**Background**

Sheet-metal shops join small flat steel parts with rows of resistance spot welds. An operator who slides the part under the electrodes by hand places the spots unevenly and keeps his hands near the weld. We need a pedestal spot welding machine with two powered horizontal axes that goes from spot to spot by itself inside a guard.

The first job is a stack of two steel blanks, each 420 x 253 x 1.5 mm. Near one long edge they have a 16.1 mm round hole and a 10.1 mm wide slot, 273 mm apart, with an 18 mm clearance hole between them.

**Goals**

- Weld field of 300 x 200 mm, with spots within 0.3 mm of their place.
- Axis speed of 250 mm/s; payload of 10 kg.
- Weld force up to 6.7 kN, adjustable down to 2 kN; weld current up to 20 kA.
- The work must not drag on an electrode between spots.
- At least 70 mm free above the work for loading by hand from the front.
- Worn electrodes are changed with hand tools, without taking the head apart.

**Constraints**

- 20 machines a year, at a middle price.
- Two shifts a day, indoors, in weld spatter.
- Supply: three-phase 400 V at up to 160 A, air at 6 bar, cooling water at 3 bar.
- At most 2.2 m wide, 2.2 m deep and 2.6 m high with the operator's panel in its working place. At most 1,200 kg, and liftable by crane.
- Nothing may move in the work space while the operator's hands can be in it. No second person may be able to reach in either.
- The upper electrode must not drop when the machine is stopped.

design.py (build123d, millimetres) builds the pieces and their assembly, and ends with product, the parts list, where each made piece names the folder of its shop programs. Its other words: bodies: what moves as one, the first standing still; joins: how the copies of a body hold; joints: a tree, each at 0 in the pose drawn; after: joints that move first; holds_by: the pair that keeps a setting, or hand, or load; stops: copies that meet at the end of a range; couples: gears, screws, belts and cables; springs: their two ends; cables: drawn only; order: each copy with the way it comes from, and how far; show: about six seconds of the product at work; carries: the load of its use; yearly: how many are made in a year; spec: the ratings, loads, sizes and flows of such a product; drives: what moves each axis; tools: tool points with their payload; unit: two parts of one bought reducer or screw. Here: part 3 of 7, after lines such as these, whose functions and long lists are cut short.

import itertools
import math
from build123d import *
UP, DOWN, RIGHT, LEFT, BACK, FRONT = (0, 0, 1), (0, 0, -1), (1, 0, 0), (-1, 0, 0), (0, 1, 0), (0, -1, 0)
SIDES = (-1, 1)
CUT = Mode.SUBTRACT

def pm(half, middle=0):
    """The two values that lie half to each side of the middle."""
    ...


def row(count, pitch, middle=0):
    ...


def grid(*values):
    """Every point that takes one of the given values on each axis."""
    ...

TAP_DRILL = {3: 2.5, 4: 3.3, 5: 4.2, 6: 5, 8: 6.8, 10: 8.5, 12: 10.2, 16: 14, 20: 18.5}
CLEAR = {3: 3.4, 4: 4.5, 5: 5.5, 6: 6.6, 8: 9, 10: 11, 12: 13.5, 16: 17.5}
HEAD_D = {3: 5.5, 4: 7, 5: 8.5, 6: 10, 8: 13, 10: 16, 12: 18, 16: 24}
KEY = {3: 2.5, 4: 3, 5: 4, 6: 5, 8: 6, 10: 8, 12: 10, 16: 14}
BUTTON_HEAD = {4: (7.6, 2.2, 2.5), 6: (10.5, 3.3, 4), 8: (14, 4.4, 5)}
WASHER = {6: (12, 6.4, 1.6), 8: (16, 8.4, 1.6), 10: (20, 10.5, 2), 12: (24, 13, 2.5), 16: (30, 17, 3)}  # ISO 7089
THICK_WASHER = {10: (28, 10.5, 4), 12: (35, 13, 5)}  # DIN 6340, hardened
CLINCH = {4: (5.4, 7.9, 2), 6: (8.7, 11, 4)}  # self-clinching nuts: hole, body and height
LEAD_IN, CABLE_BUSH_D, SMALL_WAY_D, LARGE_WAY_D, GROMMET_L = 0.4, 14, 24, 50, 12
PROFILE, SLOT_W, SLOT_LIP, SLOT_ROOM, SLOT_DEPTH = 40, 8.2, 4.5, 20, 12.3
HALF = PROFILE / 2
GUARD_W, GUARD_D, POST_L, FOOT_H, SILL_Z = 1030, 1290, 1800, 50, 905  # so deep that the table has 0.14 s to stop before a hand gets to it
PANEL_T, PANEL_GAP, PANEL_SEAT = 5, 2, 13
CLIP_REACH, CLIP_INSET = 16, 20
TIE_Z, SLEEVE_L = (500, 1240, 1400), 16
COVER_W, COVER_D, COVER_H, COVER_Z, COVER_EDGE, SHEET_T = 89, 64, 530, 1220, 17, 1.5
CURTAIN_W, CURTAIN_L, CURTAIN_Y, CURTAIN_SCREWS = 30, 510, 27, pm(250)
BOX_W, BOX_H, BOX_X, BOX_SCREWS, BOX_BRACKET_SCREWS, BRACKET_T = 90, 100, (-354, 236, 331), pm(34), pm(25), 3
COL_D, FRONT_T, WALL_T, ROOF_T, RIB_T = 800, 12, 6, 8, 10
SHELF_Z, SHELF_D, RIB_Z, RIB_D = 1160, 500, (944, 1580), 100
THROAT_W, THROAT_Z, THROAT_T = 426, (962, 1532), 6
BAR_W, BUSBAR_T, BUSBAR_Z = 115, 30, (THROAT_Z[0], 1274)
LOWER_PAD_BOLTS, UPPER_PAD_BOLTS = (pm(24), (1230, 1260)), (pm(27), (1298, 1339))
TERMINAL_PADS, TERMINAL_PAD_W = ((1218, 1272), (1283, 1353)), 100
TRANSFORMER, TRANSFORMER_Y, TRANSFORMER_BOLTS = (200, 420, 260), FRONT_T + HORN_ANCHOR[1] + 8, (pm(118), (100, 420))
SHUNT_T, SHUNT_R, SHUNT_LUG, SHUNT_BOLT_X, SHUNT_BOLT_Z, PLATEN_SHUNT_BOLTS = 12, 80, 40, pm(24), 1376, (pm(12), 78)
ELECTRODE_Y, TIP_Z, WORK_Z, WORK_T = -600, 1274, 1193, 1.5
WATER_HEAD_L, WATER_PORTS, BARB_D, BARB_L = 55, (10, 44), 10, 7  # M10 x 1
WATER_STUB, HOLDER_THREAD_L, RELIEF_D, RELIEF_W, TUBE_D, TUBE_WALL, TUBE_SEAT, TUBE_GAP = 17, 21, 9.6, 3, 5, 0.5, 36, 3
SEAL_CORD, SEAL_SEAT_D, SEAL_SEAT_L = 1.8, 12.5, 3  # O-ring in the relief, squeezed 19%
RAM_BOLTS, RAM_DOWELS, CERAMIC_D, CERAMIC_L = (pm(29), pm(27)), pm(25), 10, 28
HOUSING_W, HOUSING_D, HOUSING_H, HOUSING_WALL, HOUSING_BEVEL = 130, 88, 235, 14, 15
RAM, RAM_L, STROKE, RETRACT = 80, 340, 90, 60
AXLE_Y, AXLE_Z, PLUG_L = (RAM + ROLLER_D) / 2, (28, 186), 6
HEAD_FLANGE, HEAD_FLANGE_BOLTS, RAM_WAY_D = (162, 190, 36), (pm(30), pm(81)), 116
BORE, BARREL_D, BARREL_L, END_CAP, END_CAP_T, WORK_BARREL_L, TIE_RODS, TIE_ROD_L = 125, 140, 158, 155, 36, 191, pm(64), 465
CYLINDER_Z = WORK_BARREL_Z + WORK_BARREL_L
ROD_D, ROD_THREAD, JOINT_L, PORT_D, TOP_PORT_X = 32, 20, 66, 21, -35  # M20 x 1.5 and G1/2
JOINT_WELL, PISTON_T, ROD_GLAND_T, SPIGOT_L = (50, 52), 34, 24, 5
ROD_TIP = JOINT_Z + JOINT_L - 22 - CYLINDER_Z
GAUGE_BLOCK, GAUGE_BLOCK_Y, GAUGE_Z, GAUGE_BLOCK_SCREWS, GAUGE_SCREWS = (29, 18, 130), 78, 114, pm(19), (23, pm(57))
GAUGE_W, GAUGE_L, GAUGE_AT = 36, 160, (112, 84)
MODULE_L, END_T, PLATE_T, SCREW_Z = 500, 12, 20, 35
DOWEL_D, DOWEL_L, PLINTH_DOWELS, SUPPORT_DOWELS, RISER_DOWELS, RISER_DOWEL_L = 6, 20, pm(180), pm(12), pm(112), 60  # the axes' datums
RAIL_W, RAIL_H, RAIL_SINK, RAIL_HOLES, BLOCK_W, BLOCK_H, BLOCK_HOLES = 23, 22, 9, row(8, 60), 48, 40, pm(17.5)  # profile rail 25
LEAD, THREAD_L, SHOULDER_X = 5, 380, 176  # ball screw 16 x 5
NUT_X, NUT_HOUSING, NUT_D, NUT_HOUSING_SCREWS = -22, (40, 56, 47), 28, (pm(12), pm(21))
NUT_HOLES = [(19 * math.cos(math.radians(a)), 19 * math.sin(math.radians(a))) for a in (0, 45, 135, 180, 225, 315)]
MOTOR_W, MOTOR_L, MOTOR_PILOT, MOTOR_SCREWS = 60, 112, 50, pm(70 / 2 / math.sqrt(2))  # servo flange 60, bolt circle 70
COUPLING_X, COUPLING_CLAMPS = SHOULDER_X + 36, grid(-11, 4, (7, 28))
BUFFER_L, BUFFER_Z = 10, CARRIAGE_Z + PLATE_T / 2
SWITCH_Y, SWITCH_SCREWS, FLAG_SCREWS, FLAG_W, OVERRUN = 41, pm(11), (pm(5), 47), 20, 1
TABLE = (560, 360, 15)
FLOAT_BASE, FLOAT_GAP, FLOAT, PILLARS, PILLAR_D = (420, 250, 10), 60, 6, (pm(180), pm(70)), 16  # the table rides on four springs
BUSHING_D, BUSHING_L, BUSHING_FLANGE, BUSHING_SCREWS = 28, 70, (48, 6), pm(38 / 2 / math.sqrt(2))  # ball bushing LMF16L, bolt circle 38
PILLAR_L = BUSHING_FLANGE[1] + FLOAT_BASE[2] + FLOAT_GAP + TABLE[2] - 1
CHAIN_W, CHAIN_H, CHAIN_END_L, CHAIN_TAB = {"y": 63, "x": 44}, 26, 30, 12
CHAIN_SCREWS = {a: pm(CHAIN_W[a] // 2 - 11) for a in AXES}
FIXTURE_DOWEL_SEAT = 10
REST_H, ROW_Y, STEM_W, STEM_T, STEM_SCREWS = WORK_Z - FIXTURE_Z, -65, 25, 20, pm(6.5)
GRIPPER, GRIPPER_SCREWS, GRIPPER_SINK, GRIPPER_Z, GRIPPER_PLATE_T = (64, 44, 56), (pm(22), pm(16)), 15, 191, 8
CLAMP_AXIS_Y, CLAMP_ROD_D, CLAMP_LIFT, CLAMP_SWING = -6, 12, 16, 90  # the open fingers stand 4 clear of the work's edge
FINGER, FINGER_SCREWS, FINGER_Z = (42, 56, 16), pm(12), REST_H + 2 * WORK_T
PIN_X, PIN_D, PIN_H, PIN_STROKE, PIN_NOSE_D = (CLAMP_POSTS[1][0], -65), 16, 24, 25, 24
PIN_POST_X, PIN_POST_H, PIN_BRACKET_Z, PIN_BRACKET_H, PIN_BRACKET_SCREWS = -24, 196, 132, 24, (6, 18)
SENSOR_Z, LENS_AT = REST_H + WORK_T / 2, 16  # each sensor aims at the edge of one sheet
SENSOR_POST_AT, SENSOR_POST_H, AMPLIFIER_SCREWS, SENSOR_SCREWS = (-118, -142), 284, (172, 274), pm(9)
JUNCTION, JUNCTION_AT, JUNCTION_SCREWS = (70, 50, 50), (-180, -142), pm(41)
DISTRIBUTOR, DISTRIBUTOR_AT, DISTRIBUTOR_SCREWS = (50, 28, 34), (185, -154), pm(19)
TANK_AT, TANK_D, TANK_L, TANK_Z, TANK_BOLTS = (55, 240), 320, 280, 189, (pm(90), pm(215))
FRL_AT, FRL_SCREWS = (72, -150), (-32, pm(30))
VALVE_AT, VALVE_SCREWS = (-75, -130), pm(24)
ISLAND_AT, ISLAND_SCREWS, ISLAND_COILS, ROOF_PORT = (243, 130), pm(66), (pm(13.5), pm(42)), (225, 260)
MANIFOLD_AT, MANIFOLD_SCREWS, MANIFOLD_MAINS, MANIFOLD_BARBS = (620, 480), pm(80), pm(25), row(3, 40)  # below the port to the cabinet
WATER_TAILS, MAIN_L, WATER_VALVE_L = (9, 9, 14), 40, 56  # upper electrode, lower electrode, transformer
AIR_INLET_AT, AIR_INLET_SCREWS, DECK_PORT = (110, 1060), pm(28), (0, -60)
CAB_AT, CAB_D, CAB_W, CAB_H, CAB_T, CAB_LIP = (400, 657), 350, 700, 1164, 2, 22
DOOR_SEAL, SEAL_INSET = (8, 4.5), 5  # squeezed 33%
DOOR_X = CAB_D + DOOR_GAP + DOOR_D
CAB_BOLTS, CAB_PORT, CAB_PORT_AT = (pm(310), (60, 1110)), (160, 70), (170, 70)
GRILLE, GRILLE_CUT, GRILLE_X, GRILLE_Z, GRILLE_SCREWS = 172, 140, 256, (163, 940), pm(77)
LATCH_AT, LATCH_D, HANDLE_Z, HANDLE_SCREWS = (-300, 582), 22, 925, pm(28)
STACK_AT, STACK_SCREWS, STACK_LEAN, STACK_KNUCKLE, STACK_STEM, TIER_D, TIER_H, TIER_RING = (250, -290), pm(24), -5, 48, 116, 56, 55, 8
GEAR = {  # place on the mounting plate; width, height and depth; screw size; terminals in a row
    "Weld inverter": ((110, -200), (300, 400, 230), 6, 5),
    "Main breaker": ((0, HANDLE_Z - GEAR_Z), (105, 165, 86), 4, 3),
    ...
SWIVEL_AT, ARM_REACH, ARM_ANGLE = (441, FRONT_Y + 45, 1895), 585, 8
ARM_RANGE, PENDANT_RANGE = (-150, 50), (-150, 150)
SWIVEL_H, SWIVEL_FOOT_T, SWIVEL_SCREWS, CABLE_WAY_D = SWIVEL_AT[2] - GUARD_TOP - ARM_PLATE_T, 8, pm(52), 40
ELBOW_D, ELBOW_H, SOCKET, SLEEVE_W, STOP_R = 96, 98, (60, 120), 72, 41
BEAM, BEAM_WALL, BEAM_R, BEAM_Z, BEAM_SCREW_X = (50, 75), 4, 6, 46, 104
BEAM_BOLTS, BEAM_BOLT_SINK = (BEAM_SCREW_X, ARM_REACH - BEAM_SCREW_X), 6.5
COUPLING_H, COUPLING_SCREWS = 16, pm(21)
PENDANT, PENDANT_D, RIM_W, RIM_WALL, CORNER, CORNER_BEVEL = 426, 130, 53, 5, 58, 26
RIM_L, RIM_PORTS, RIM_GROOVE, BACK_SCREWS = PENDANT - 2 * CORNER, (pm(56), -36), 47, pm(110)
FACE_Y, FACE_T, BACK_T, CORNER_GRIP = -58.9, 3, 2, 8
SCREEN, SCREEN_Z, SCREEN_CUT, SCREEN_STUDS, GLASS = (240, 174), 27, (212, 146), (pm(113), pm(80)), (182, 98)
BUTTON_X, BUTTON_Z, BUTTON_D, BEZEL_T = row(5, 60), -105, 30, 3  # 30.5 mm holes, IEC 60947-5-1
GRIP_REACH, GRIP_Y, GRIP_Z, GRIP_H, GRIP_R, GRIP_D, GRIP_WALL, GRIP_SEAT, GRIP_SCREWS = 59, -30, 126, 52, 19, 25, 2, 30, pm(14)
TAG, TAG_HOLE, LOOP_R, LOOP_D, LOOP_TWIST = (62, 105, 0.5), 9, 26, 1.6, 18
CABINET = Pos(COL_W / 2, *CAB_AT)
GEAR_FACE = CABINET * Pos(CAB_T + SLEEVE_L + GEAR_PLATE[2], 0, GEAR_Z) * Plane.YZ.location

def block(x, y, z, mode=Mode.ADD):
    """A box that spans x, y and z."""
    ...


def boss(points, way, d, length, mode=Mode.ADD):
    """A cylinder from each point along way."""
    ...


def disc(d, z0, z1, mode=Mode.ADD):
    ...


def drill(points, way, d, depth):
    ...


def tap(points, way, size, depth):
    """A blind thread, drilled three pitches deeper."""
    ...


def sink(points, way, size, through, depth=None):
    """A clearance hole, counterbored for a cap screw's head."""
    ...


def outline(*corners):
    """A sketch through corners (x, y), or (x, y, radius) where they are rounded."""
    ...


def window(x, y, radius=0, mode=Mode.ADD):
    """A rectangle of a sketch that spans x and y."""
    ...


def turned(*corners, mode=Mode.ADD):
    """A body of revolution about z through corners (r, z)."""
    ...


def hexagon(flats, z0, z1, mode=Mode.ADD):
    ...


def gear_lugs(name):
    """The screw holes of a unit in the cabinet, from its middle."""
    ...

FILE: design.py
def rim_section():
    """The pendant's profile: a channel with two screw ports, and a groove for the face plate."""
    d, t, port = PENDANT_D / 2, RIM_WALL, RIM_PORTS[1]
    front, rear = FACE_Y - 0.1, FACE_Y + FACE_T + 0.1
    return [(12 - d, 0), (-d, -12), (-d, 5 - RIM_W), (3 - d, -RIM_W), (front, -RIM_W), (front, -RIM_GROOVE), (rear, -RIM_GROOVE), (rear, -RIM_W),
            (15 - d, -RIM_W), (15 - d, port + 5), (t - d, port + 5), (t - d, -14), (14 - d, -t), (d - 14, -t), (d - t, -14), (d - t, port + 5),
            (d - 15, port + 5), (d - 15, port - 5), (d - t, port - 5), (d - t, -RIM_W), (d, -RIM_W), (d, -12), (d - 12, 0)]


def make_bottom_rim():
    with BuildPart() as rim:
        with BuildSketch(Plane.YZ):
            add(outline(*rim_section()))
            with Locations(grid(*RIM_PORTS)):
                Circle(TAP_DRILL[5] / 2, mode=CUT)
        extrude(amount=RIM_L / 2, both=True)
        for s in SIDES:
            drill(grid(s * RIM_L / 2, *RIM_PORTS), (-s, 0, 0), 5, 15)
        drill(grid(BACK_SCREWS, PENDANT_D / 2, -RIM_GROOVE), FRONT, 4, RIM_WALL)
    return rim.part


def make_top_rim():
    with BuildPart() as rim:
        add(make_bottom_rim())
        drill(grid(COUPLING_SCREWS, COUPLING_SCREWS, 0), DOWN, CLEAR[6], RIM_WALL)
        disc(SMALL_WAY_D, -RIM_WALL, 0, CUT)
    return rim.part


def make_side_rim():
    with BuildPart() as rim:
        add(make_bottom_rim())
        drill([(x + d, GRIP_Y, 0) for x in pm(GRIP_Z) for d in GRIP_SCREWS], DOWN, CLEAR[6], RIM_WALL)
    return rim.part


def make_pendant_corner():
    y, port = RIM_PORTS
    with BuildPart() as corner:
        with BuildSketch(Plane.XZ):
            add(outline((-CORNER, -CORNER), (1, -CORNER), (1, -CORNER_BEVEL), (-CORNER_BEVEL, 1), (-CORNER, 1)))
        extrude(amount=PENDANT_D / 2 + 2, both=True)
        chamfer([e for e in corner.edges().filter_by(Plane.XZ) if min(e.center().X, e.center().Z) > 1 - CORNER], 11)
        sink(grid(1, y, port), LEFT, 5, CORNER + 1, CORNER + 1 - CORNER_GRIP)
        sink(grid(port, y, 1), DOWN, 5, CORNER + 1, CORNER + 1 - CORNER_GRIP)
        with BuildSketch(Plane.XZ):  # hollow toward the inside
            add(outline((-CORNER, -CORNER), (-3, -CORNER), (-3, -CORNER_BEVEL - 2), (-CORNER_BEVEL - 2, -3), (-CORNER, -3)))
        extrude(amount=y[1] - 8, both=True, mode=CUT)
    return corner.part


def make_face_plate():
    half = PENDANT / 2 - RIM_GROOVE - 0.2
    with BuildPart() as plate:
        with BuildSketch():
            window(pm(half), pm(RIM_L / 2 - 0.2))
            window(pm(RIM_L / 2 - 0.2), pm(half))
            window(pm(SCREEN_CUT[0] / 2), pm(SCREEN_CUT[1] / 2, SCREEN_Z), 2, CUT)
        extrude(amount=-FACE_T)
        drill([(x, SCREEN_Z + y, 0) for x, y in grid(*SCREEN_STUDS)], DOWN, CLEAR[4], FACE_T)
        drill(grid(BUTTON_X, BUTTON_Z, 0), DOWN, BUTTON_D + 0.5, FACE_T)
    return plate.part


def back_screws():
    edge = pm(PENDANT / 2 - RIM_GROOVE)
    return grid(BACK_SCREWS, edge) + grid(edge, BACK_SCREWS)


def make_back_plate():
    with BuildPart() as plate:
        with BuildSketch(Plane.XZ):
            window(pm(PENDANT / 2 - RIM_GROOVE + 10), pm(RIM_L / 2 - 0.3), 3)
            window(pm(RIM_L / 2 - 0.3), pm(PENDANT / 2 - RIM_GROOVE + 10), 3)
        extrude(amount=-BACK_T)
        drill([(x, 0, z) for x, z in back_screws()], BACK, CLEAR[4], BACK_T)
    return plate.part


def make_handle_bracket():
    with BuildPart() as bracket:
        with BuildSketch() as plan:
            window((-GRIP_REACH, 0), pm(9))
            Circle(GRIP_R)
            fillet([v for v in plan.vertices() if -GRIP_R < v.X < -1], 14)
        extrude(amount=GRIP_H / 2, both=True)
        disc(GRIP_D + 0.2, GRIP_H / 2 - GRIP_SEAT, GRIP_H / 2, CUT)
        tap(grid(-GRIP_REACH, 0, GRIP_SCREWS), RIGHT, 6, 14)
    return bracket.part


def make_handle_bar():
    with BuildPart() as bar:
        with BuildSketch():
            Circle(GRIP_D / 2)
            Circle(GRIP_D / 2 - GRIP_WALL, mode=CUT)
        extrude(amount=GRIP_Z - GRIP_H / 2 + GRIP_SEAT, both=True)
    return bar.part


def make_tag():
    w, h, t = TAG
    with BuildPart() as tag:
        with BuildSketch():
            window(pm(w / 2), (10 - h, 10), 4)
            Circle(TAG_HOLE / 2, mode=CUT)
        extrude(amount=t)
    return tag.part


# ---------------------------------------------------------------- Bought: fasteners


def ring(outside, bore, length):
    with BuildPart() as sleeve:
        disc(outside, 0, length)
        disc(bore, 0, length, CUT)
    return sleeve.part


def make_cap_screw(size, length):
    with BuildPart() as screw:
        disc(HEAD_D[size], 0, size)
        disc(size, -length, 0)
        hexagon(KEY[size], size / 2, size, CUT)
    return screw.part


def make_button_screw(size, length):
    d, h, key = BUTTON_HEAD[size]
    with BuildPart() as screw:
        turned((0, -length), (size / 2, -length), (size / 2, 0), (d / 2, 0), (d / 2, h, 0.8 * h), (0, h))
        hexagon(key, h / 3, h, CUT)
    return screw.part


def make_nut(size, flats, height):
    with BuildPart() as nut:
        hexagon(flats, 0, height)
        disc(size, 0, height, CUT)
    return nut.part


def make_clinch_nut(size):
    hole, body, h = CLINCH[size]
    with BuildPart() as nut:
        turned((size / 2, -0.9), (hole / 2, -0.9), (hole / 2, 0), (body / 2, 0), (body / 2, h), (size / 2, h))
    return nut.part


def make_lock_nut():
    with BuildPart() as nut:
        with BuildSketch():
            RectangleRounded(19, 19, 4)
        extrude(amount=8)
        disc(12, 0, 8, CUT)
        drill([(9.5, 0, 4)], LEFT, 3, 1)  # its set screw
    return nut.part


def make_panel_stud():
    with BuildPart() as stud:
        disc(8, -12, SLEEVE_L + 16)
        chamfer(stud.edges().filter_by(GeomType.CIRCLE), 1)
        hexagon(17, 0, SLEEVE_L)
    return stud.part


def make_earth_stud():
    with BuildPart() as stud:
        disc(18, 0, 5)
        hexagon(13, 5, 12)
        disc(8, 12, 16)
    return stud.part


def make_earth_lug():
    with BuildPart() as lug:
        disc(16, 0, 3)
        block((0, 20), pm(4), (0, 3))
        boss([(11, 0, 5)], RIGHT, 9, 14)
        disc(6.4, 0, 3, CUT)
    return lug.part


def make_o_ring():
    with BuildPart() as seal:
        Torus((RELIEF_D + SEAL_CORD) / 2, SEAL_CORD / 2)
    return seal.part


def make_pin(d, z0, z1):
    with BuildPart() as pin:
        disc(d, z0, z1)
        chamfer(pin.edges().filter_by(GeomType.CIRCLE), 0.6)
    return pin.part


def make_hammer_nut():
    with BuildPart() as nut:
        turned((0, -SLOT_LIP), (9.5, -SLOT_LIP), (9.5, -SLOT_LIP - 2.5), (7, -SLOT_LIP - 5), (0, -SLOT_LIP - 5))
        disc(7.8, -SLOT_LIP, 2.2 - SLOT_LIP)
        block(pm(3.95), pm(HALF), pm(HALF), Mode.INTERSECT)
        disc(6, -HALF, 0, CUT)
    return nut.part


def make_panel_clip():
    with BuildPart() as clip:
        block(pm(3.9), pm(9), (-SLOT_LIP - 3, -SLOT_LIP))
        disc(7.6, -SLOT_LIP, 0)
        block(pm(12), (-PANEL_SEAT, 8), (0, CLIP_REACH + 10))
        drill([(0, -PANEL_SEAT, CLIP_REACH)], BACK, 6, PANEL_SEAT + 8)
    return clip.part


def make_post_cap():
    with BuildPart() as cap:
        with BuildSketch():
            RectangleRounded(PROFILE, PROFILE, 3)
        extrude(amount=3)
        disc(TAP_DRILL[8] + 0.15, -10, 0)
    return cap.part


def make_foot_stud():
    with BuildPart() as stud:
        disc(8, 20, FOOT_H + 18)
        hexagon(13, 32, 38)
    return stud.part


def make_foot_base():
    with BuildPart() as base:
        turned((0, 0), (31, 0), (31, 30, 24), (0, 30))
        disc(8, 20, 30, CUT)
    return base.part


def make_eye_bolt():
    with BuildPart() as bolt:
        turned((0, -27), (8, -27), (8, 0), (17.5, 0), (17.5, 4), (11, 11), (0, 11))
        with Locations(Pos(0, 0, 34) * Rot(90, 0, 0)):
            Torus(24.5, 7)
    return bolt.part


def make_cable_bush(hole, bore, length, grip):
    with BuildPart() as bush:
        disc(hole + 4, -3, 0)
        disc(hole + grip, 0, length)  # over its gripping ribs
        chamfer(bush.edges().sort_by(Axis.Z)[-1], 1)
        disc(bore, -3, length, CUT)
    return bush.part


def make_port_edging():
    w, h = CAB_PORT
    with BuildPart() as edging:
        for grow, z0, z1, mode in ((4, 0, 2, Mode.ADD), (0, -CAB_T - WALL_T, 0, Mode.ADD), (-2, -CAB_T - WALL_T, 2, CUT)):
            with BuildSketch(Plane.XY.offset(z0)):
                RectangleRounded(w + 2 * grow, h + 2 * grow, 20 + grow)
            extrude(amount=z1 - z0, mode=mode)
    return edging.part


def make_seal_carrier():
    w, h = CAB_W - 2 * SHEET_T, CAB_H + 2 * (CAB_T - SHEET_T)
    with BuildPart() as carrier:
        with BuildSketch(Plane.YZ):
            Rectangle(w, h)
            Rectangle(w - 24, h - 24, mode=CUT)
        extrude(amount=6)
    return carrier.part


def make_door_seal():
    w, h, (land, t) = CAB_W - 2 * SEAL_INSET, CAB_H + 2 * (CAB_T - SEAL_INSET), DOOR_SEAL
    with BuildPart() as seal:
        with BuildSketch(Plane.YZ):
            Rectangle(w, h)
            Rectangle(w - 2 * land, h - 2 * land, mode=CUT)
        extrude(amount=-t)
    return seal.part


def make_gland(thread, cable):
    with BuildPart() as gland:
        disc(thread, -12, 12)
        hexagon(thread + 7, 0, 6)
        hexagon(thread + 7, 12, 24)
        turned((0, 24), (thread / 2 + 3, 24), (thread / 2 + 3, 32, 6), (0, 32))
        disc(cable, -12, 32, CUT)
    return gland.part


# ---------------------------------------------------------------- Bought: head and weld loop


def make_transformer():
    w, d, h = TRANSFORMER
    y = TRANSFORMER_Y
    with BuildPart() as unit:
        block(pm(w / 2), (y, y + d), (SHELF_Z, SHELF_Z + h))
        fillet(unit.edges().filter_by(Axis.Y).group_by(Axis.Z)[-1], 15)
        block(pm(w / 2 + 6), (y + 130, y + 330), (SHELF_Z, SHELF_Z + h + 6))  # the core, behind the rectifier
        block(pm(w / 2 + 35), (y + 30, y + d - 15), (SHELF_Z, SHELF_Z + 10))
        drill(grid(*TRANSFORMER_BOLTS, SHELF_Z), UP, CLEAR[12], 10)  # room to set the pads flush
        for z, (xs, zs) in zip(TERMINAL_PADS, (LOWER_PAD_BOLTS, UPPER_PAD_BOLTS)):
            block(pm(TERMINAL_PAD_W / 2), (-THROAT_T, y), z)
            drill(grid(xs, -THROAT_T, zs), BACK, 10, 22)
        block(pm(75), (y + d, y + d + 40), pm(35, SHELF_Z + 200))  # sealed box over the primary studs
        boss(grid(pm(40), y + d, SHELF_Z + 200), BACK, 24, 55)  # its glands
        boss(grid(pm(40), y + d, SHELF_Z + 70), BACK, WATER_TAILS[2], 20)  # push-lock water tails
    return unit.part


def make_shunt_foot():
    with BuildPart() as lug:
        block(pm(BAR_W / 2), (0, SHUNT_T), pm(SHUNT_LUG / 2))
        drill(grid(SHUNT_BOLT_X, 0, 0), BACK, CLEAR[10], SHUNT_T)
    return lug.part


def make_shunt_head():
    with BuildPart() as lug:
        block(pm(BAR_W / 2), (-SHUNT_LUG / 2, SHUNT_LUG), (0, SHUNT_T))
        drill(grid(PLATEN_SHUNT_BOLTS[0], 0, 0), UP, CLEAR[10], SHUNT_T)
    return lug.part


def make_hose_barb():
    with BuildPart() as barb:
        turned((0, -BARB_L), (BARB_D / 2, -BARB_L), (BARB_D / 2, 7), (4.6, 7), (4, 14), (4.6, 14), (3.6, 22), (0, 22))
        hexagon(14, 0, 6)
        turned((0, 6), (9, 6), (9, 15), (7.6, 15), (7.6, 8), (0, 8))  # the collar round the hose's end
        disc(5, -BARB_L, 22, CUT)
    return barb.part


def make_axle_plug():
    with BuildPart() as plug:
        turned((0, -PLUG_L), (8, -PLUG_L), (8, 0), (12, 0), (12, 4, 1), (0, 4))
        hexagon(6, -1, 4, CUT)
    return plug.part


def cylinder_cap():
    with BuildPart() as cap:
        with BuildSketch():
            RectangleRounded(END_CAP, END_CAP, 10)
        extrude(amount=END_CAP_T)
        drill(grid(TIE_RODS, TIE_RODS, 0), UP, 12.5, END_CAP_T)
        drill([(END_CAP / 2, 10, END_CAP_T / 2)], LEFT, 12, 3)  # cushion screw
    return cap.part


def make_cylinder_foot():
    """The flange and rod gland of the work stage; the ram's top runs up into it."""
    w, d, t = HEAD_FLANGE
    stop = CYLINDER_Z - HOUSING_H - PISTON_T - STROKE - 0.5
    with BuildPart() as flange:
        with BuildSketch():
            RectangleRounded(w, d, 5)
        extrude(amount=t)
        disc(BORE, t, stop)
        disc(RAM_WAY_D, 0, stop - ROD_GLAND_T, CUT)
        disc(ROD_D + 0.1, 0, stop, CUT)
        sink(grid(*HEAD_FLANGE_BOLTS, t), DOWN, 8, t)
        drill(grid(TIE_RODS, TIE_RODS, t), DOWN, 12, 24)
        drill([(0, d / 2, t / 2)], FRONT, PORT_D, 24)
    return flange.part


def make_cylinder_head():
    with BuildPart() as cap:
        add(cylinder_cap())
        disc(BORE, END_CAP_T, END_CAP_T + SPIGOT_L)
        drill([(-END_CAP / 2, 0, END_CAP_T / 2)], RIGHT, PORT_D, 36)
        drill([(-48, 0, 0)], UP, 12, END_CAP_T / 2)
    return cap.part


def make_cylinder_end():
    with BuildPart() as cap:
        add(cylinder_cap())
        disc(BORE, -SPIGOT_L, 0)
        drill([(TOP_PORT_X, END_CAP / 2, END_CAP_T / 2)], FRONT, PORT_D, 50)
        drill([(TOP_PORT_X, 38, -SPIGOT_L)], UP, 12, SPIGOT_L + END_CAP_T / 2)
    return cap.part


def make_cylinder_rod():
    """The work stage's piston and rod. The piston in the upper barrel pushes it through the retract stroke, and holds it there between spots."""
    with BuildPart() as rod:
        disc(ROD_THREAD, ROD_TIP, ROD_TIP + 34)
        disc(ROD_D, ROD_TIP + 34, -0.5)
        disc(BORE - 0.2, -PISTON_T, -0.5)
    return rod.part


def make_floating_joint():
    with BuildPart() as joint:
        turned((0, -22), (ROD_THREAD / 2, -22), (ROD_THREAD / 2, 0), (22.5, 0), (22.5, 36, 5), (0, 36))
        hexagon(30, 36, JOINT_L)
        disc(ROD_THREAD, JOINT_L - 26, JOINT_L, CUT)
    return joint.part


def make_throttle():
    with BuildPart() as valve:
        boss([(12, 0, 0)], LEFT, PORT_D, 12)
        boss([(0, 0, 0)], LEFT, 34, 98)
        boss([(-58, 0, -44)], UP, 50, 68)
        boss([(-58, 0, 24)], UP, 30, 22)
        boss([(-58, 0, 46)], UP, 12, 54)
        boss([(-98, 0, 0)], LEFT, 24, 40)
        boss([(-127, 0, 0)], DOWN, 20, 22)
        drill([(12, 0, 0)], LEFT, 12, 143)
        drill([(-127, 0, 0)], DOWN, 9, 22)
    return valve.part


def make_air_elbow():
    with BuildPart() as elbow:
        disc(PORT_D, -12, 0)
        hexagon(24, 0, 8)
        disc(22, 8, 34)
        boss([(0, 0, 22)], BACK, 20, 28)
        disc(11, -12, 28, CUT)
        drill([(0, 0, 22)], BACK, 9, 28)
    return elbow.part


def make_stroke_gauge():
    x = HOUSING_W / 2 + GAUGE_SCREWS[0] - GAUGE_AT[0]
    with BuildPart() as gauge:
        with BuildSketch():
            RectangleRounded(GAUGE_W, GAUGE_W, 2)
        extrude(amount=GAUGE_L / 2, both=True)
        block((x - 7, 0), (-GAUGE_W / 2, 3 - GAUGE_W / 2), pm(GAUGE_BLOCK[2] / 2))
        drill(grid(x, -GAUGE_W / 2, GAUGE_SCREWS[1]), BACK, CLEAR[4], 3)
        disc(6.2, *pm(GAUGE_L / 2), CUT)
    return gauge.part


def make_gauge_cap():
    with BuildPart() as cap:
        with BuildSketch():
            RectangleRounded(GAUGE_W + 1, GAUGE_W + 1, 3)
        extrude(amount=8, both=True)
        disc(6.2, -8, 8, CUT)
    return cap.part


def make_gauge_plug():
    with BuildPart() as plug:
        block(pm(14), pm(14), (0, 34))
        chamfer(plug.edges().group_by(Axis.Z)[-1], 2)
    return plug.part


def make_gauge_rod():
    with BuildPart() as rod:
        disc(6, -12, 205)
        disc(13, 0, 26)
    return rod.part


def make_spot_lamp():
    with BuildPart() as lamp:
        turned((0, 10), (3, 10), (3, 0), (10, 0), (10, -6), (22, -6), (22, -36, 3), (5, -36), (4, -52), (0, -52))
    return lamp.part


# ---------------------------------------------------------------- Bought: table


def rail_section(play):
    w, waist, h = RAIL_W / 2 + play, 8.3 + play, RAIL_H + play
    half = [(w, -play), (w, 10), (waist, 12.8), (waist, 15), (w, 17.6), (w, h)]
    return outline(*half, *[(-y, z) for y, z in half[::-1]])


def make_profile_rail():
    with BuildPart() as rail:
        with BuildSketch(Plane.YZ):
            add(rail_section(0))
        extrude(amount=MODULE_L / 2, both=True)
        drill(grid(RAIL_HOLES, 0, 0), UP, 7, RAIL_H)
        drill(grid(RAIL_HOLES, 0, RAIL_H), DOWN, 11, RAIL_SINK)
    return rail.part


def make_rail_block():
    with BuildPart() as runner:
        block(pm(29), pm(BLOCK_W / 2), (5.5, BLOCK_H))
        block(pm(42), pm(23), (5.5, BLOCK_H - 2))  # end caps with wipers
        with BuildSketch(Plane.YZ):
            add(rail_section(0.05))
        extrude(amount=42, both=True, mode=CUT)
        drill(grid(BLOCK_HOLES, BLOCK_HOLES, BLOCK_H), DOWN, 6, 8)
    return runner.part


def make_ball_screw():
    with BuildPart() as screw:
        disc(16, -THREAD_L, 0)
        disc(12, 0, 36)
        disc(10, 36, 51)
        disc(10, -THREAD_L - 8, -THREAD_L)
        disc(9.6, -THREAD_L - 9.1, -THREAD_L)
        disc(10, -THREAD_L - 11, -THREAD_L - 9.1)
    return screw.part


def make_ball_nut():
    with BuildPart() as nut:
        disc(48, 0, 10)
        block(pm(20), pm(24), (0, 10), Mode.INTERSECT)
        disc(NUT_D - 0.02, -NUT_HOUSING[0], 0)
        disc(16.4, -NUT_HOUSING[0], 10, CUT)
        drill([(-z, y, 0) for y, z in NUT_HOLES], UP, CLEAR[5], 10)
    return nut.part


def make_circlip():
    with BuildPart() as clip:
        add(ring(14, 9.6, 1))
        block((0, 8), pm(1.2), (0, 1), CUT)
    return clip.part


def make_coupling():
    with BuildPart() as coupling:
        disc(32, 0, 14)
        disc(26, 14, 21)  # two disc packs and their spacer
        disc(32, 21, 35)
        disc(10, 0, 17, CUT)
        disc(14, 17, 35, CUT)
        for x, y, z in COUPLING_CLAMPS:
            block((-16, 0), pm(0.5), pm(7, z), CUT)
            drill([(x, y, z)], BACK, 7.5, 16)
            drill([(x, y, z)], FRONT, CLEAR[4], y)
            drill([(x, 0, z)], FRONT, 4, 16)
    return coupling.part


def make_servo_motor():
    with BuildPart() as motor:
        block(pm(MOTOR_W / 2), pm(MOTOR_W / 2), (7, MOTOR_L - 26))
        chamfer(motor.edges().filter_by(Axis.Z), 17)
        with BuildSketch():
            RectangleRounded(MOTOR_W, MOTOR_W, 4)
        extrude(amount=7)
        disc(MOTOR_PILOT - 0.02, -3, 0)
        turned((0, MOTOR_L - 26), (28, MOTOR_L - 26), (28, MOTOR_L, 4), (0, MOTOR_L))  # encoder
        for z in (66, 98):  # keyed sockets for power and encoder
            block((-MOTOR_W / 2 - 12, -20), pm(9), pm(9, z))
        disc(14.1, -3, 14, CUT)
        disc(30.6, 14, 70, CUT)
        disc(14.1, 70, MOTOR_L - 12, CUT)
        drill(grid(MOTOR_SCREWS, MOTOR_SCREWS, 0), UP, CLEAR[5], 7)
    return motor.part


def make_servo_rotor():
    with BuildPart() as rotor:
        disc(14, -30, MOTOR_L - 14)
        disc(30, 14.1, 69.9)
    return rotor.part


def make_buffer():
    with BuildPart() as buffer:
        turned((0, -10), (3, -10), (3, 0), (9, 0), (9, BUFFER_L, 2), (0, BUFFER_L))
    return buffer.part


def make_axis_switch():
    with BuildPart() as switch:
        block(pm(15), pm(4), (0, 3))
        block(pm(6), pm(7), (0, 20))
        block(pm(6), pm(2.5), (8, 20), CUT)
        drill(grid(SWITCH_SCREWS, 0, 0), UP, CLEAR[3], 3)
    return switch.part


def make_chain_end(axis):
    w = CHAIN_W[axis]
    with BuildPart() as link:
        block((-CHAIN_END_L, 0), pm(w / 2), (0, CHAIN_H))
        block((-CHAIN_END_L, 0), pm(w / 2 - 3), (3, CHAIN_H - 2), CUT)
        block((8 - CHAIN_END_L, -8), pm(w / 2 - 3), (3, CHAIN_H), CUT)
        drill([(8 - CHAIN_END_L, -w / 2, CHAIN_H / 2)], BACK, 8, w)  # the next link's pivots
        block((0, 2 * CHAIN_TAB), pm(w / 2), (0, 3))
        drill(grid(CHAIN_TAB, CHAIN_SCREWS[axis], 0), UP, CLEAR[4], 3)
    return link.part


def make_ball_bushing():
    d, t = BUSHING_FLANGE
    with BuildPart() as bushing:
        disc(d, 0, t)
        disc(BUSHING_D, 0, BUSHING_L)
        disc(PILLAR_D + 0.04, 0, BUSHING_L, CUT)
        drill(grid(BUSHING_SCREWS, BUSHING_SCREWS, 0), UP, CLEAR[4], t)
    return bushing.part

def make_guide_pillar():
    with BuildPart() as pillar:
        add(make_pin(PILLAR_D, 0, PILLAR_L))
        disc(PILLAR_D + 0.03, PILLAR_L - TABLE[2] + 1.5, PILLAR_L - 1)  # pressed into the table
        drill([(0, 0, 0)], UP, 10, 20)
    return pillar.part


# ---------------------------------------------------------------- Bought: fixture


def make_clamp_cylinder():
    w, d, h = GRIPPER
    with BuildPart() as body:
        block(pm(w / 2), pm(d / 2), pm(h / 2))
        chamfer(body.edges().filter_by(Axis.Z), 1.5)
        for x in pm(6) + pm(13):  # sensor grooves
            block(pm(1.5, x), (-d / 2, 3 - d / 2), pm(h / 2), CUT)
        drill([(0, CLAMP_AXIS_Y, h / 2)], DOWN, CLAMP_ROD_D + 0.1, h - 4)
        sink(grid(GRIPPER_SCREWS[0], -d / 2, GRIPPER_SCREWS[1]), BACK, 4, d, GRIPPER_SINK)
    return body.part


def make_clamp_rod():
    """It rises straight off the work, and the cam in the cylinder then turns it."""
    top = FINGER_Z - GRIPPER_Z
    with BuildPart() as rod:
        block(pm(FINGER[0] / 2 - 1), pm(10), (top - GRIPPER_PLATE_T, top))
        disc(CLAMP_ROD_D, 4.5 + 2 * WORK_T - GRIPPER[2] / 2, top)
        drill(grid(FINGER_SCREWS, 0, top), DOWN, 5, GRIPPER_PLATE_T)
    return rod.part


def make_pin_cylinder():
    with BuildPart() as body:
        turned((0, -78), (21, -78), (21, -64), (18, -64), (18, -14), (21, -14), (21, 0), (0, 0))
        disc(PIN_NOSE_D, -92, 22)
        disc(12.1, -70, 22, CUT)
    return body.part


def make_pin_rod():
    top = REST_H - PIN_BRACKET_Z
    with BuildPart() as rod:
        disc(12, PIN_STROKE - 69.5, top)
        disc(6, top - 12, top, CUT)
    return rod.part


def make_locating_pin(d=PIN_D, h=PIN_H):
    with BuildPart() as pin:
        turned((0, -10), (3, -10), (3, 0), (d / 2, 0), (d / 2, h - 4), (d / 2 - 2, h), (0, h))
    return pin.part


def make_ceramic_dowel():
    return make_pin(CERAMIC_D - 0.03, 0, CERAMIC_L)


def make_diamond_dowel():
    """Relieved toward the round dowel, so that the aluminium plate can grow along the line between them."""
    with BuildPart() as dowel:
        add(make_ceramic_dowel())
        with BuildSketch(Plane.XY.offset(FIXTURE_DOWEL_SEAT)):
            for s in SIDES:
                add(outline((1.2 * s, -5 * s), (6 * s, -5 * s), (6 * s, 5 * s), (1.2 * s, 5 * s), (4 * s, 0)))
        extrude(amount=CERAMIC_L, mode=CUT)
    return dowel.part


def make_part_sensor():
    with BuildPart() as sensor:
        block(pm(16), pm(9), (0, 42))
        chamfer(sensor.edges().filter_by(Axis.Z), 1.5)
        boss([(0, 9, LENS_AT)], BACK, 12, 3)
        sink(grid(SENSOR_SCREWS, 0, 42), DOWN, 4, 42, 12)
    return sensor.part


def make_amplifier():
    low, high = AMPLIFIER_SCREWS
    with BuildPart() as box:
        block((-16, 0), pm(9), (low - 10, high + 8))
        fillet(box.edges().filter_by(Axis.Y), 4)
        sink(grid(-16, 0, AMPLIFIER_SCREWS), RIGHT, 4, 16)
    return box.part


def make_junction_box():
    w, d, h = JUNCTION
    with BuildPart() as box:
        block(pm(w / 2), pm(d / 2), (0, h))
        fillet(box.edges().filter_by(Axis.Z), 3)
        block(pm(w / 2 + 12), pm(10), (0, 4))
        block(pm(w / 2 - 2), pm(d / 2 - 2), (2, h - 2), CUT)
        drill([(-2, -d / 2, h / 2 + 2)], BACK, 30, 2)
        for y in pm(d / 2 - 6):  # the lid's locking lever
            with BuildSketch(Plane.XZ.offset(y)):
                add(outline((-w / 2, 14), (-w / 2, h), (-w / 2 - 36, h - 4, 4)))
                add(outline((-w / 2 - 3, 21), (-w / 2 - 3, h - 3.5), (-w / 2 - 28, h - 6.5, 1)), mode=CUT)
            extrude(amount=1.5, both=True)
        drill(grid(JUNCTION_SCREWS, 0, 0), UP, CLEAR[4], 4)
    return box.part


def make_air_distributor():
    w, d, h = DISTRIBUTOR
    with BuildPart() as body:
        block(pm(w / 2), pm(d / 2), (0, h))
        drill(grid(-w / 2, -7, pm(6, h / 2)), RIGHT, 8, 3)
        drill(grid(row(3, 10), pm(6), h), DOWN, 6, 12)
        drill(grid(w / 2, row(4, 6), h / 2), LEFT, 4, 3)
        drill(grid(DISTRIBUTOR_SCREWS, 0, 0), UP, CLEAR[4], h)
    return body.part


# ---------------------------------------------------------------- Bought: air and water


def make_air_receiver():
    with BuildPart() as tank:
        for s, x in zip(SIDES, TANK_BOLTS[0]):
            block(pm(2, x - 16 * s), pm(TANK_L / 2), (0, 60))
            block(pm(18, x), pm(TANK_BOLTS[1][1] + 14), (0, 4))
        for wall, mode in ((0, Mode.ADD), (3, CUT)):
            with BuildSketch(Plane.XY.offset(TANK_Z)):
                Rectangle(TANK_D - 2 * wall, TANK_L)
                with Locations(grid(0, pm(TANK_L / 2))):
                    Ellipse(TANK_D / 2 - wall, 70 - wall)
                window((-TANK_D, 0), pm(TANK_L), mode=CUT)
            revolve(axis=Axis((0, 0, TANK_Z), BACK), mode=mode)
        ports = grid(pm(60), -TANK_L / 2 - 70, TANK_Z - 90)
        boss(ports, BACK, 28, 27)
        drill(ports, BACK, 14, 30)
        drill(grid(*TANK_BOLTS, 0), UP, CLEAR[8], 4)
    return tank.part


def make_air_inlet():
    with BuildPart() as valve:
        block((-4, 0), pm(36), pm(12))
        block((-42, 0), pm(19), pm(30))
        boss([(-22, 0, -62)], UP, 18, 108)  # coupling nipple below, hose socket above
        boss([(-42, 0, 0)], LEFT, 30, 10)
        block((-66, -52), pm(5), pm(22))
        drill([(-22, 0, -62)], UP, 11, 108)
        drill(grid(0, AIR_INLET_SCREWS, 0), LEFT, CLEAR[6], 4)
    return valve.part


def make_air_unit():
    with BuildPart() as unit:
        block((-48, -20), pm(40), (0, 3))
        block((-48, -45), pm(12), (0, 150))
        block((-48, 0), pm(6), (112, 150))
        for y in pm(36):  # filter with regulator, and lubricator
            block(pm(25), pm(30, y), (105, 160))
            boss([(0, y, 30)], UP, 42, 75)
            boss([(0, y, 14)], UP, 12, 16)
        boss([(0, -36, 160)], UP, 20, 50)
        boss([(0, 36, 160)], UP, 14, 45)
        boss([(0, -78, 132)], BACK, 22, 156)
        drill([(0, -78, 132)], BACK, 11, 156)
        drill(grid(*FRL_SCREWS, 0), UP, CLEAR[6], 3)
    return unit.part


def make_knob(d, height, bore, depth):
    with BuildPart() as knob:
        turned((0, 0), (d / 2, 0), (d / 2, height, d / 6), (0, height))
        disc(bore, 0, depth, CUT)
    return knob.part


def make_pressure_sensor():
    with BuildPart() as gauge:
        turned((0, 0), (7, 0), (7, 14), (27, 14), (27, 40), (24, 40), (24, 37), (0, 37))
    return gauge.part


def make_head_valve():
    with BuildPart() as valve:
        block(pm(30), pm(12), (0, 4))
        block(pm(17), pm(45), (0, 50))
        block(pm(12), (45, 85), (8, 62))  # coil and plug
        boss(grid(0, row(3, 28), 50), UP, 20, 16)
        drill(grid(0, row(3, 28), 66), DOWN, 9, 40)
        drill(grid(VALVE_SCREWS, 0, 0), UP, CLEAR[4], 4)
    return valve.part


def make_dump_valve():
    with BuildPart() as valve:
        block(pm(30), pm(12), (0, 4))
        block(pm(18), pm(50), (0, 60))
        for y in pm(24):  # two valves in series, each with its coil and spool switch
            block(pm(15), pm(16, y), (60, 100))
        boss([(0, -64, 30)], BACK, 22, 128)
        drill([(0, -64, 30)], BACK, 11, 128)
        drill(grid(VALVE_SCREWS, 0, 0), UP, CLEAR[4], 4)
    return valve.part


def make_valve_island():
    with BuildPart() as island:
        block(pm(22), pm(74), (0, 12))
        for x in ISLAND_COILS[0]:  # the clamps' valve and the pin's, each with a coil at both ends
            block(pm(12.5, x), pm(28), (12, 52))
            for y in ISLAND_COILS[1]:
                block(pm(12.5, x), pm(14, y), (12, 58))
        drill(grid(0, ISLAND_SCREWS, 0), UP, CLEAR[4], 12)
    return island.part


def make_water_manifold():
    with BuildPart() as manifold:
        block(pm(95), pm(45), (0, 36))
        boss(grid(0, MANIFOLD_MAINS, 0), DOWN, PORT_D, MAIN_L)
        for x, d in zip(MANIFOLD_BARBS, WATER_TAILS):
            boss(grid(x, MANIFOLD_MAINS, 36), UP, d, 22)
            drill(grid(x, MANIFOLD_MAINS, 18), UP, d - 3, 40)
        boss(grid(MANIFOLD_BARBS, -45, 18), FRONT, 22, 28)  # balancing valves
        boss(grid(MANIFOLD_BARBS, 45, 18), BACK, 26, 45)  # flow switches
        drill(grid(0, MANIFOLD_MAINS, 18), DOWN, 13, 18 + MAIN_L)
        drill(grid(-60, MANIFOLD_MAINS, 18), RIGHT, 16, 120)
        drill(grid(MANIFOLD_SCREWS, 0, 0), UP, 6, 14)
    return manifold.part


def make_water_valve():
    with BuildPart() as valve:
        hexagon(26, 0, WATER_VALVE_L)
        disc(32, *pm(14, WATER_VALVE_L / 2))
        boss([(0, 0, WATER_VALVE_L / 2)], RIGHT, 12, 22)
        block((22, 30), pm(5), pm(22, WATER_VALVE_L / 2))  # wing handle
        disc(13, 0, WATER_VALVE_L, CUT)
        disc(PORT_D, 0, 14, CUT)
        disc(PORT_D, WATER_VALVE_L - 14, WATER_VALVE_L, CUT)
    return valve.part


def make_strainer():
    with BuildPart() as strainer:
        disc(PORT_D, -12, 0)
        hexagon(26, 0, 56)
        boss([(0, 0, 18)], (1, 0, 1), 22, 32)  # the screen's pocket
        disc(13, -12, 56, CUT)
        disc(PORT_D, 44, 56, CUT)
    return strainer.part


# ---------------------------------------------------------------- Bought: controls


def make_light_curtain():
    with BuildPart() as bar:
        block((HALF + 3, HALF + 3 + CURTAIN_W), pm(CURTAIN_W / 2, CURTAIN_Y), pm(CURTAIN_L / 2))
        chamfer(bar.edges().filter_by(Axis.Z).group_by(Axis.X)[-1], 4)
        for z in CURTAIN_SCREWS:
            block((HALF, HALF + 3), (-10, CURTAIN_Y + 2), (z * 0.84, z * 1.04))
        boss([(HALF + 24, CURTAIN_Y, -CURTAIN_L / 2 - 30)], UP, 12, CURTAIN_L + 60)  # M12 sockets
        drill(grid(HALF, 0, CURTAIN_SCREWS), RIGHT, CLEAR[6], 3)
    return bar.part


def make_button_box():
    r = BOX_W / 2
    with BuildPart() as box:
        for inset, z0, z1 in ((0, 0, 64), (1, 64, 65), (0, 65, BOX_H)):
            with BuildSketch(Plane.XY.offset(z0)):
                window(pm(r - inset), pm(r - inset), 5)
            extrude(amount=z1 - z0)
        drill(grid(pm(r - 4), pm(r - 4), BOX_H), DOWN, 18, 20)  # wells of the lid's screws
        drill([(0, -r, 36)], BACK, 24, 1)  # knock-out
        block(pm(r - 15), pm(r - 3), (3, BOX_H - 6), CUT)
        disc(22, BOX_H - 6, BOX_H, CUT)
        disc(16, 0, 3, CUT)
        drill(grid(BOX_SCREWS, 0, 0), UP, 4, 10)
    return box.part


def make_palm_button():
    with BuildPart() as button:
        turned((0, -55), (11, -55), (11, 16), (18, 16), (24, 24), (24, 30, 4), (0, 32))
    return button.part


def make_stop_shroud():
    with BuildPart() as shroud:
        turned((11.2, 0), (32, 0), (32, 14), (24, 52), (21, 52), (26, 16), (11.2, 16))
        block(pm(40), pm(9), (26, 52), CUT)
    return shroud.part


def make_sill_stop():
    with BuildPart() as button:
        turned((0, -55), (11, -55), (11, 16), (14, 16), (14, 30), (20, 32), (20, 44, 5), (0, 45))
    return button.part


def operator(*head):
    """A 30 mm panel operator with its contact block; head is its outline in front of the bezel."""
    with BuildPart() as button:
        turned((0, -60), (13, -60), (13, -20), (BUTTON_D / 2, -20), (BUTTON_D / 2, BEZEL_T), (17, BEZEL_T), *head)
    return button.part


def make_push_button():
    return operator((17, 6), (14, 7), (14, 13, 2), (0, 14))


def make_key_switch():
    with BuildPart() as switch:
        add(operator((17, 10, 2), (10, 10), (10, 15), (0, 15)))
        block(pm(1.2), pm(9), (15, 36))
    return switch.part


def make_pendant_stop():
    return operator((17, 18), (25, 22), (25, 34, 6), (0, 36))


def make_tag_loop():
    with BuildPart() as loop:
        Torus(LOOP_R, LOOP_D / 2)
    return loop.part


def make_touch_screen():
    with BuildPart() as screen:
        with BuildSketch():
            RectangleRounded(*SCREEN, 5)
        extrude(amount=8)
        chamfer(screen.edges().group_by(Axis.Z)[-1], 2)
        block(pm(GLASS[0] / 2), pm(GLASS[1] / 2), (5, 8), CUT)
        block(pm(SCREEN_CUT[0] / 2 - 1), pm(SCREEN_CUT[1] / 2 - 1), (-38, 0))
        boss(grid(*SCREEN_STUDS, 0), DOWN, 4, 10)
    return screen.part


def make_screen_glass():
    with BuildPart() as glass:
        block(pm(GLASS[0] / 2), pm(GLASS[1] / 2), (5, 7))
    return glass.part


def make_swivel_elbow():
    r = ELBOW_D / 2
    with BuildPart() as elbow:
        disc(ELBOW_D, 0, ELBOW_H - 2)
        with BuildSketch(Plane.XZ):  # the cover falls away in an arc
            with BuildLine():
                ThreePointArc((-r - 1, 74), (-14, 89), (34, ELBOW_H - 1))
                Polyline((34, ELBOW_H - 1), (-r - 1, ELBOW_H), (-r - 1, 74))
            make_face()
        extrude(amount=r + 1, both=True, mode=CUT)
        with BuildPart(mode=CUT):  # the cover's seam
            with BuildSketch(Plane.XZ):
                with BuildLine():
                    seam = ThreePointArc((-r - 1, 69), (-14, 84), (34, ELBOW_H - 6))
                SlotArc(seam, 1.2)
            extrude(amount=r + 1, both=True)
            disc(ELBOW_D - 2, 0, ELBOW_H, CUT)
        with BuildSketch(Plane.YZ.offset(20)):
            window(pm(SLEEVE_W / 2), (-4, ELBOW_H), 10)
        extrude(amount=SOCKET[1] - 20)
        disc(ELBOW_D + 10, -5, 0, CUT)
        with BuildSketch(Plane.YZ.offset(SOCKET[0])):
            window(pm(BEAM[0] / 2 + 0.1), pm(BEAM[1] / 2 + 0.1, BEAM_Z), BEAM_R)
        extrude(amount=SOCKET[1], mode=CUT)
        block((0, SOCKET[0]), pm(20), pm(26, BEAM_Z), CUT)
        turned((0, 0), (30, 0), (30, 10), (34, 10), (34, 16), (30, 16), (30, 72), (0, 72), mode=CUT)
        drill([(BEAM_SCREW_X, -SLEEVE_W / 2, BEAM_Z)], BACK, CLEAR[6], SLEEVE_W)
        for s in SIDES:
            drill([(BEAM_SCREW_X, s * SLEEVE_W / 2, BEAM_Z)], (0, -s, 0), 16, BEAM_BOLT_SINK)
        boss([(STOP_R, 0, 0)], DOWN, 6, 4)  # stop pin
    return elbow.part


def swivel_bearing(first, last):
    """The journal that an elbow turns on, and the groove in which its stop pin runs between two angles."""
    turned((0, 0), (29.95, 0), (29.95, 10), (33.9, 10), (33.9, 15.9), (0, 15.9))
    with BuildSketch() as groove:
        with BuildLine():
            arc = CenterArc((0, 0), STOP_R, first, last - first)
        SlotArc(arc, 6.2)
    extrude(groove.sketch, amount=-4.5, mode=CUT)


def make_swivel_foot():
    with BuildPart() as foot:
        with BuildSketch(Plane.XY.offset(-SWIVEL_H)):
            RectangleRounded(124, 124, 10)
        extrude(amount=SWIVEL_FOOT_T)
        turned((0, -SWIVEL_H), (46, -SWIVEL_H), (46, -10), (51, -10), (51, 0, 2), (0, 0))
        swivel_bearing(*(ARM_ANGLE + a for a in ARM_RANGE))
        disc(CABLE_WAY_D, -SWIVEL_H, 16, CUT)
        drill(grid(SWIVEL_SCREWS, SWIVEL_SCREWS, -SWIVEL_H), UP, CLEAR[6], SWIVEL_FOOT_T)
    return foot.part


def make_swivel_coupling():
    with BuildPart() as coupling:
        turned((0, -COUPLING_H), (51, -COUPLING_H), (51, 0, 2), (0, 0))
        swivel_bearing(*(ARM_ANGLE + 180 + a for a in PENDANT_RANGE))
        disc(CABLE_WAY_D, -COUPLING_H, 16, CUT)
        drill(grid(COUPLING_SCREWS, COUPLING_SCREWS, -COUPLING_H), UP, 6, 13)
    return coupling.part


def make_stack_foot():
    lean = Pos(0, 0, STACK_KNUCKLE) * Rot(0, STACK_LEAN, 0)
    way = Plane(lean).z_dir
    with BuildPart() as foot:
        turned((0, 0), (32, 0), (32, 12), (13, 24), (11, STACK_KNUCKLE), (0, STACK_KNUCKLE))
        boss([(0, -15, STACK_KNUCKLE)], BACK, 44, 30)
        boss([(0, -19, STACK_KNUCKLE)], BACK, 16, 38)
        for d, z0, z1 in ((18, 0, 72), (42, 72, 86), (TIER_D, 86, STACK_STEM)):
            boss([(lean * Pos(0, 0, z0)).position], way, d, z1 - z0)
        disc(16, 0, 40, CUT)
        drill(grid(0, STACK_SCREWS, 0), UP, 4, 10)
    return foot.part


def make_tier():
    with BuildPart() as lens:
        disc(TIER_D, 0, TIER_H - TIER_RING)
        chamfer(lens.edges().filter_by(GeomType.CIRCLE), 0.6)
    return lens.part


def make_filter_fan():
    r = GRILLE_CUT / 2 - 1
    with BuildPart() as fan:
        with BuildSketch():
            RectangleRounded(GRILLE, GRILLE, 6)
        extrude(amount=9)
        block(pm(r), pm(r), (-50, 0))
        block(pm(r + 2), pm(r + 8), (1, 9), CUT)
        disc(2 * r - 14, -50, 1, CUT)
        with Locations(*[Pos(0, y, 5) * Rot(-35, 0, 0) for y in row(11, 14)]):
            Box(2 * r + 6, 10, 1.6)
        block(pm(1.5), pm(r + 8), (0, 9))
        block(pm(1.5), pm(r), (-12, 0))
        disc(50, -46, -10)
        drill(grid(GRILLE_SCREWS, GRILLE_SCREWS, 0), UP, 4, 7.5)
    return fan.part


def make_hinge_leaf(side):
    """side -1: the lower leaf with the pin, on the cabinet; 1: the upper leaf, on the door."""
    with BuildPart() as leaf:
        disc(11, *sorted((0, 30 * side)))
        block((2 * side, 19 * side), (-6, -3), (0, 30 * side))
        disc(6 if side < 0 else 6.1, 0, 22 + side, Mode.ADD if side < 0 else CUT)
    return leaf.part


def make_latch_housing():
    with BuildPart() as housing:
        turned((6, -18), (LATCH_D / 2, -18), (LATCH_D / 2, 0), (14, 0), (13, 5), (6, 5))
    return housing.part


def make_latch_cam():
    z = CAB_D - CAB_T - DOOR_X
    with BuildPart() as cam:
        disc(11.9, z, 5)
        disc(18, 5, 8)
        block(pm(3), pm(9), (8, 20))
    return cam.part


def make_latch_tongue():
    with BuildPart() as tongue:
        with BuildSketch(Plane.YZ.offset(9)):  # its ramps draw the door onto the seal
            add(outline((-11, -4), (11, -4), (11, -2.5), (4, 0), (-4, 0), (-11, -2.5)))
        extrude(amount=-51)
    return tongue.part


def make_breaker_handle():
    with BuildPart() as handle:
        block(pm(36), pm(36), (0, 24))
        fillet(handle.edges().filter_by(Axis.Z), 8)
        disc(44, 24, 40)
        with BuildSketch(Plane.YZ):
            add(outline((34, 36), (34, 58, 8), (-76, 58, 6), (-76, 44, 4), (-24, 40), (-24, 36)))
        extrude(amount=11, both=True)
        block(pm(4.2), pm(4.2), (0, 20), CUT)
        turned((0, 0), (10, 0), (4.2, 6), (0, 6), mode=CUT)  # guide cone
        sink(grid(HANDLE_SCREWS, 0, 24), DOWN, 4, 24, 9)
    return handle.part


def make_gear(name, fins=0):
    """A unit in the cabinet: its case with two rows of terminals, its lugs and its heat sink."""
    _, (w, h, d), size, terminals = GEAR[name]
    with BuildPart() as unit:
        block(pm(w / 2), pm(h / 2), (0, d - 16))
        block(pm(w / 2), pm(h / 2 - 18), (0, d))
        block(pm(w / 2 - 8), pm(h / 2 + 15), (0, 3))
        drill(grid(row(terminals, w / (terminals + 0.5)), pm(h / 2 - 9), d - 16), DOWN, 7, 6)
        for x in row(fins, w / (fins + 1)):
            block(pm(w / fins / 4, x), pm(h / 2), (8, d / 3), CUT)
        drill([(x, y, 0) for x, y in gear_lugs(name)], UP, CLEAR[size], 3)
    return unit.part


def make_main_breaker():
    with BuildPart() as breaker:
        add(make_gear("Main breaker"))
        disc(60, 40, 120)
        block(pm(4), pm(4), (90, 120), CUT)
    return breaker.part


def make_breaker_shaft():
    with BuildPart() as shaft:
        block(pm(4), pm(4), (90, CABINET.position.X + DOOR_X - GEAR_FACE.position.X + 14))
        chamfer(shaft.edges().group_by(Axis.Z)[-1], 2)
    return shaft.part


# ---------------------------------------------------------------- Screws, and the nuts and clips in the profiles' slots

PLACES = {}  # piece: the place of each copy
STEPS = {}  # fastening: the steps that fit it
THROUGH_HATCH = (0, COL_D + 50, 0)


def copies(piece, places):
    first = len(PLACES.setdefault(piece, []))
    PLACES[piece] += places
    return [f"{piece}-{first + k + 1}" for k in range(len(places))]


def heading(place, way=UP):
    return [round(v, 6) + 0 for v in (place * Pos(*way)).position - place.position]


def put(names, way, travel):
    return {"put": [names] if isinstance(names, str) else list(names), "from": list(way), "travel": travel}


def slip(names, *moves):
    return {"put": [names] if isinstance(names, str) else list(names), "path": [list(move) for move in moves]}


def fasten(key, size, length, frame, points, way, kind="Cap", clear=2, washer=False, thick=False):
    """Screws whose heads or washers bear at the points of a frame, driven along way."""
    places, moves = [frame * Plane(p, z_dir=-Vector(way)).location for p in points], STEPS.setdefault(key, [])
    if washer:
        name, sizes = ("Thick washer", THICK_WASHER) if thick else ("Washer", WASHER)
        moves.append(put(copies(f"{name} M{size}", places), heading(places[0]), length + clear))
        places = [at * Pos(0, 0, sizes[size][2]) for at in places]
    moves.append(put(copies(f"{kind} screw M{size}x{length}", places), heading(places[0]), length + clear))


def clinch(key, size, frame, points, out):
    """Nuts that are pressed into a sheet's face."""
    places = [frame * Plane(p, z_dir=out).location for p in points]
    STEPS.setdefault(key, []).append(put(copies(f"Clinch nut M{size}", places), heading(places[0]), 40))


def dowels(key, frame, points, out):
    """Dowels that are pressed half way into a face."""
    places = [frame * Plane(p, z_dir=out).location for p in points]
    STEPS[key] = [put(copies("Axis dowel", places), heading(places[0]), DOWEL_L)]


def way_in(key, *moves):
    """For screws that are driven inside a hollow: the further moves that bring them out of it."""
    STEPS[key] = [slip(step["put"], Vector(step["from"]) * step["travel"], *moves) for step in STEPS[key]]


def twist_in(key, piece, places):
    """Nuts or clips that drop into a slot and lock with a quarter turn."""
    for name, place in zip(copies(piece, places), places):
        STEPS.setdefault(key, []).append({**put(name, heading(place), 15), "turn": {"at": list(place.position), "axis": heading(place), "angle": 90}})


def slot_nuts(key, frame, points, out, along):
    twist_in(key, "Hammer nut", [frame * Plane(p, x_dir=along, z_dir=out).location for p in points])


def fitted(*keys):
    return [name for key in keys for step in STEPS[key] for name in step["put"]]
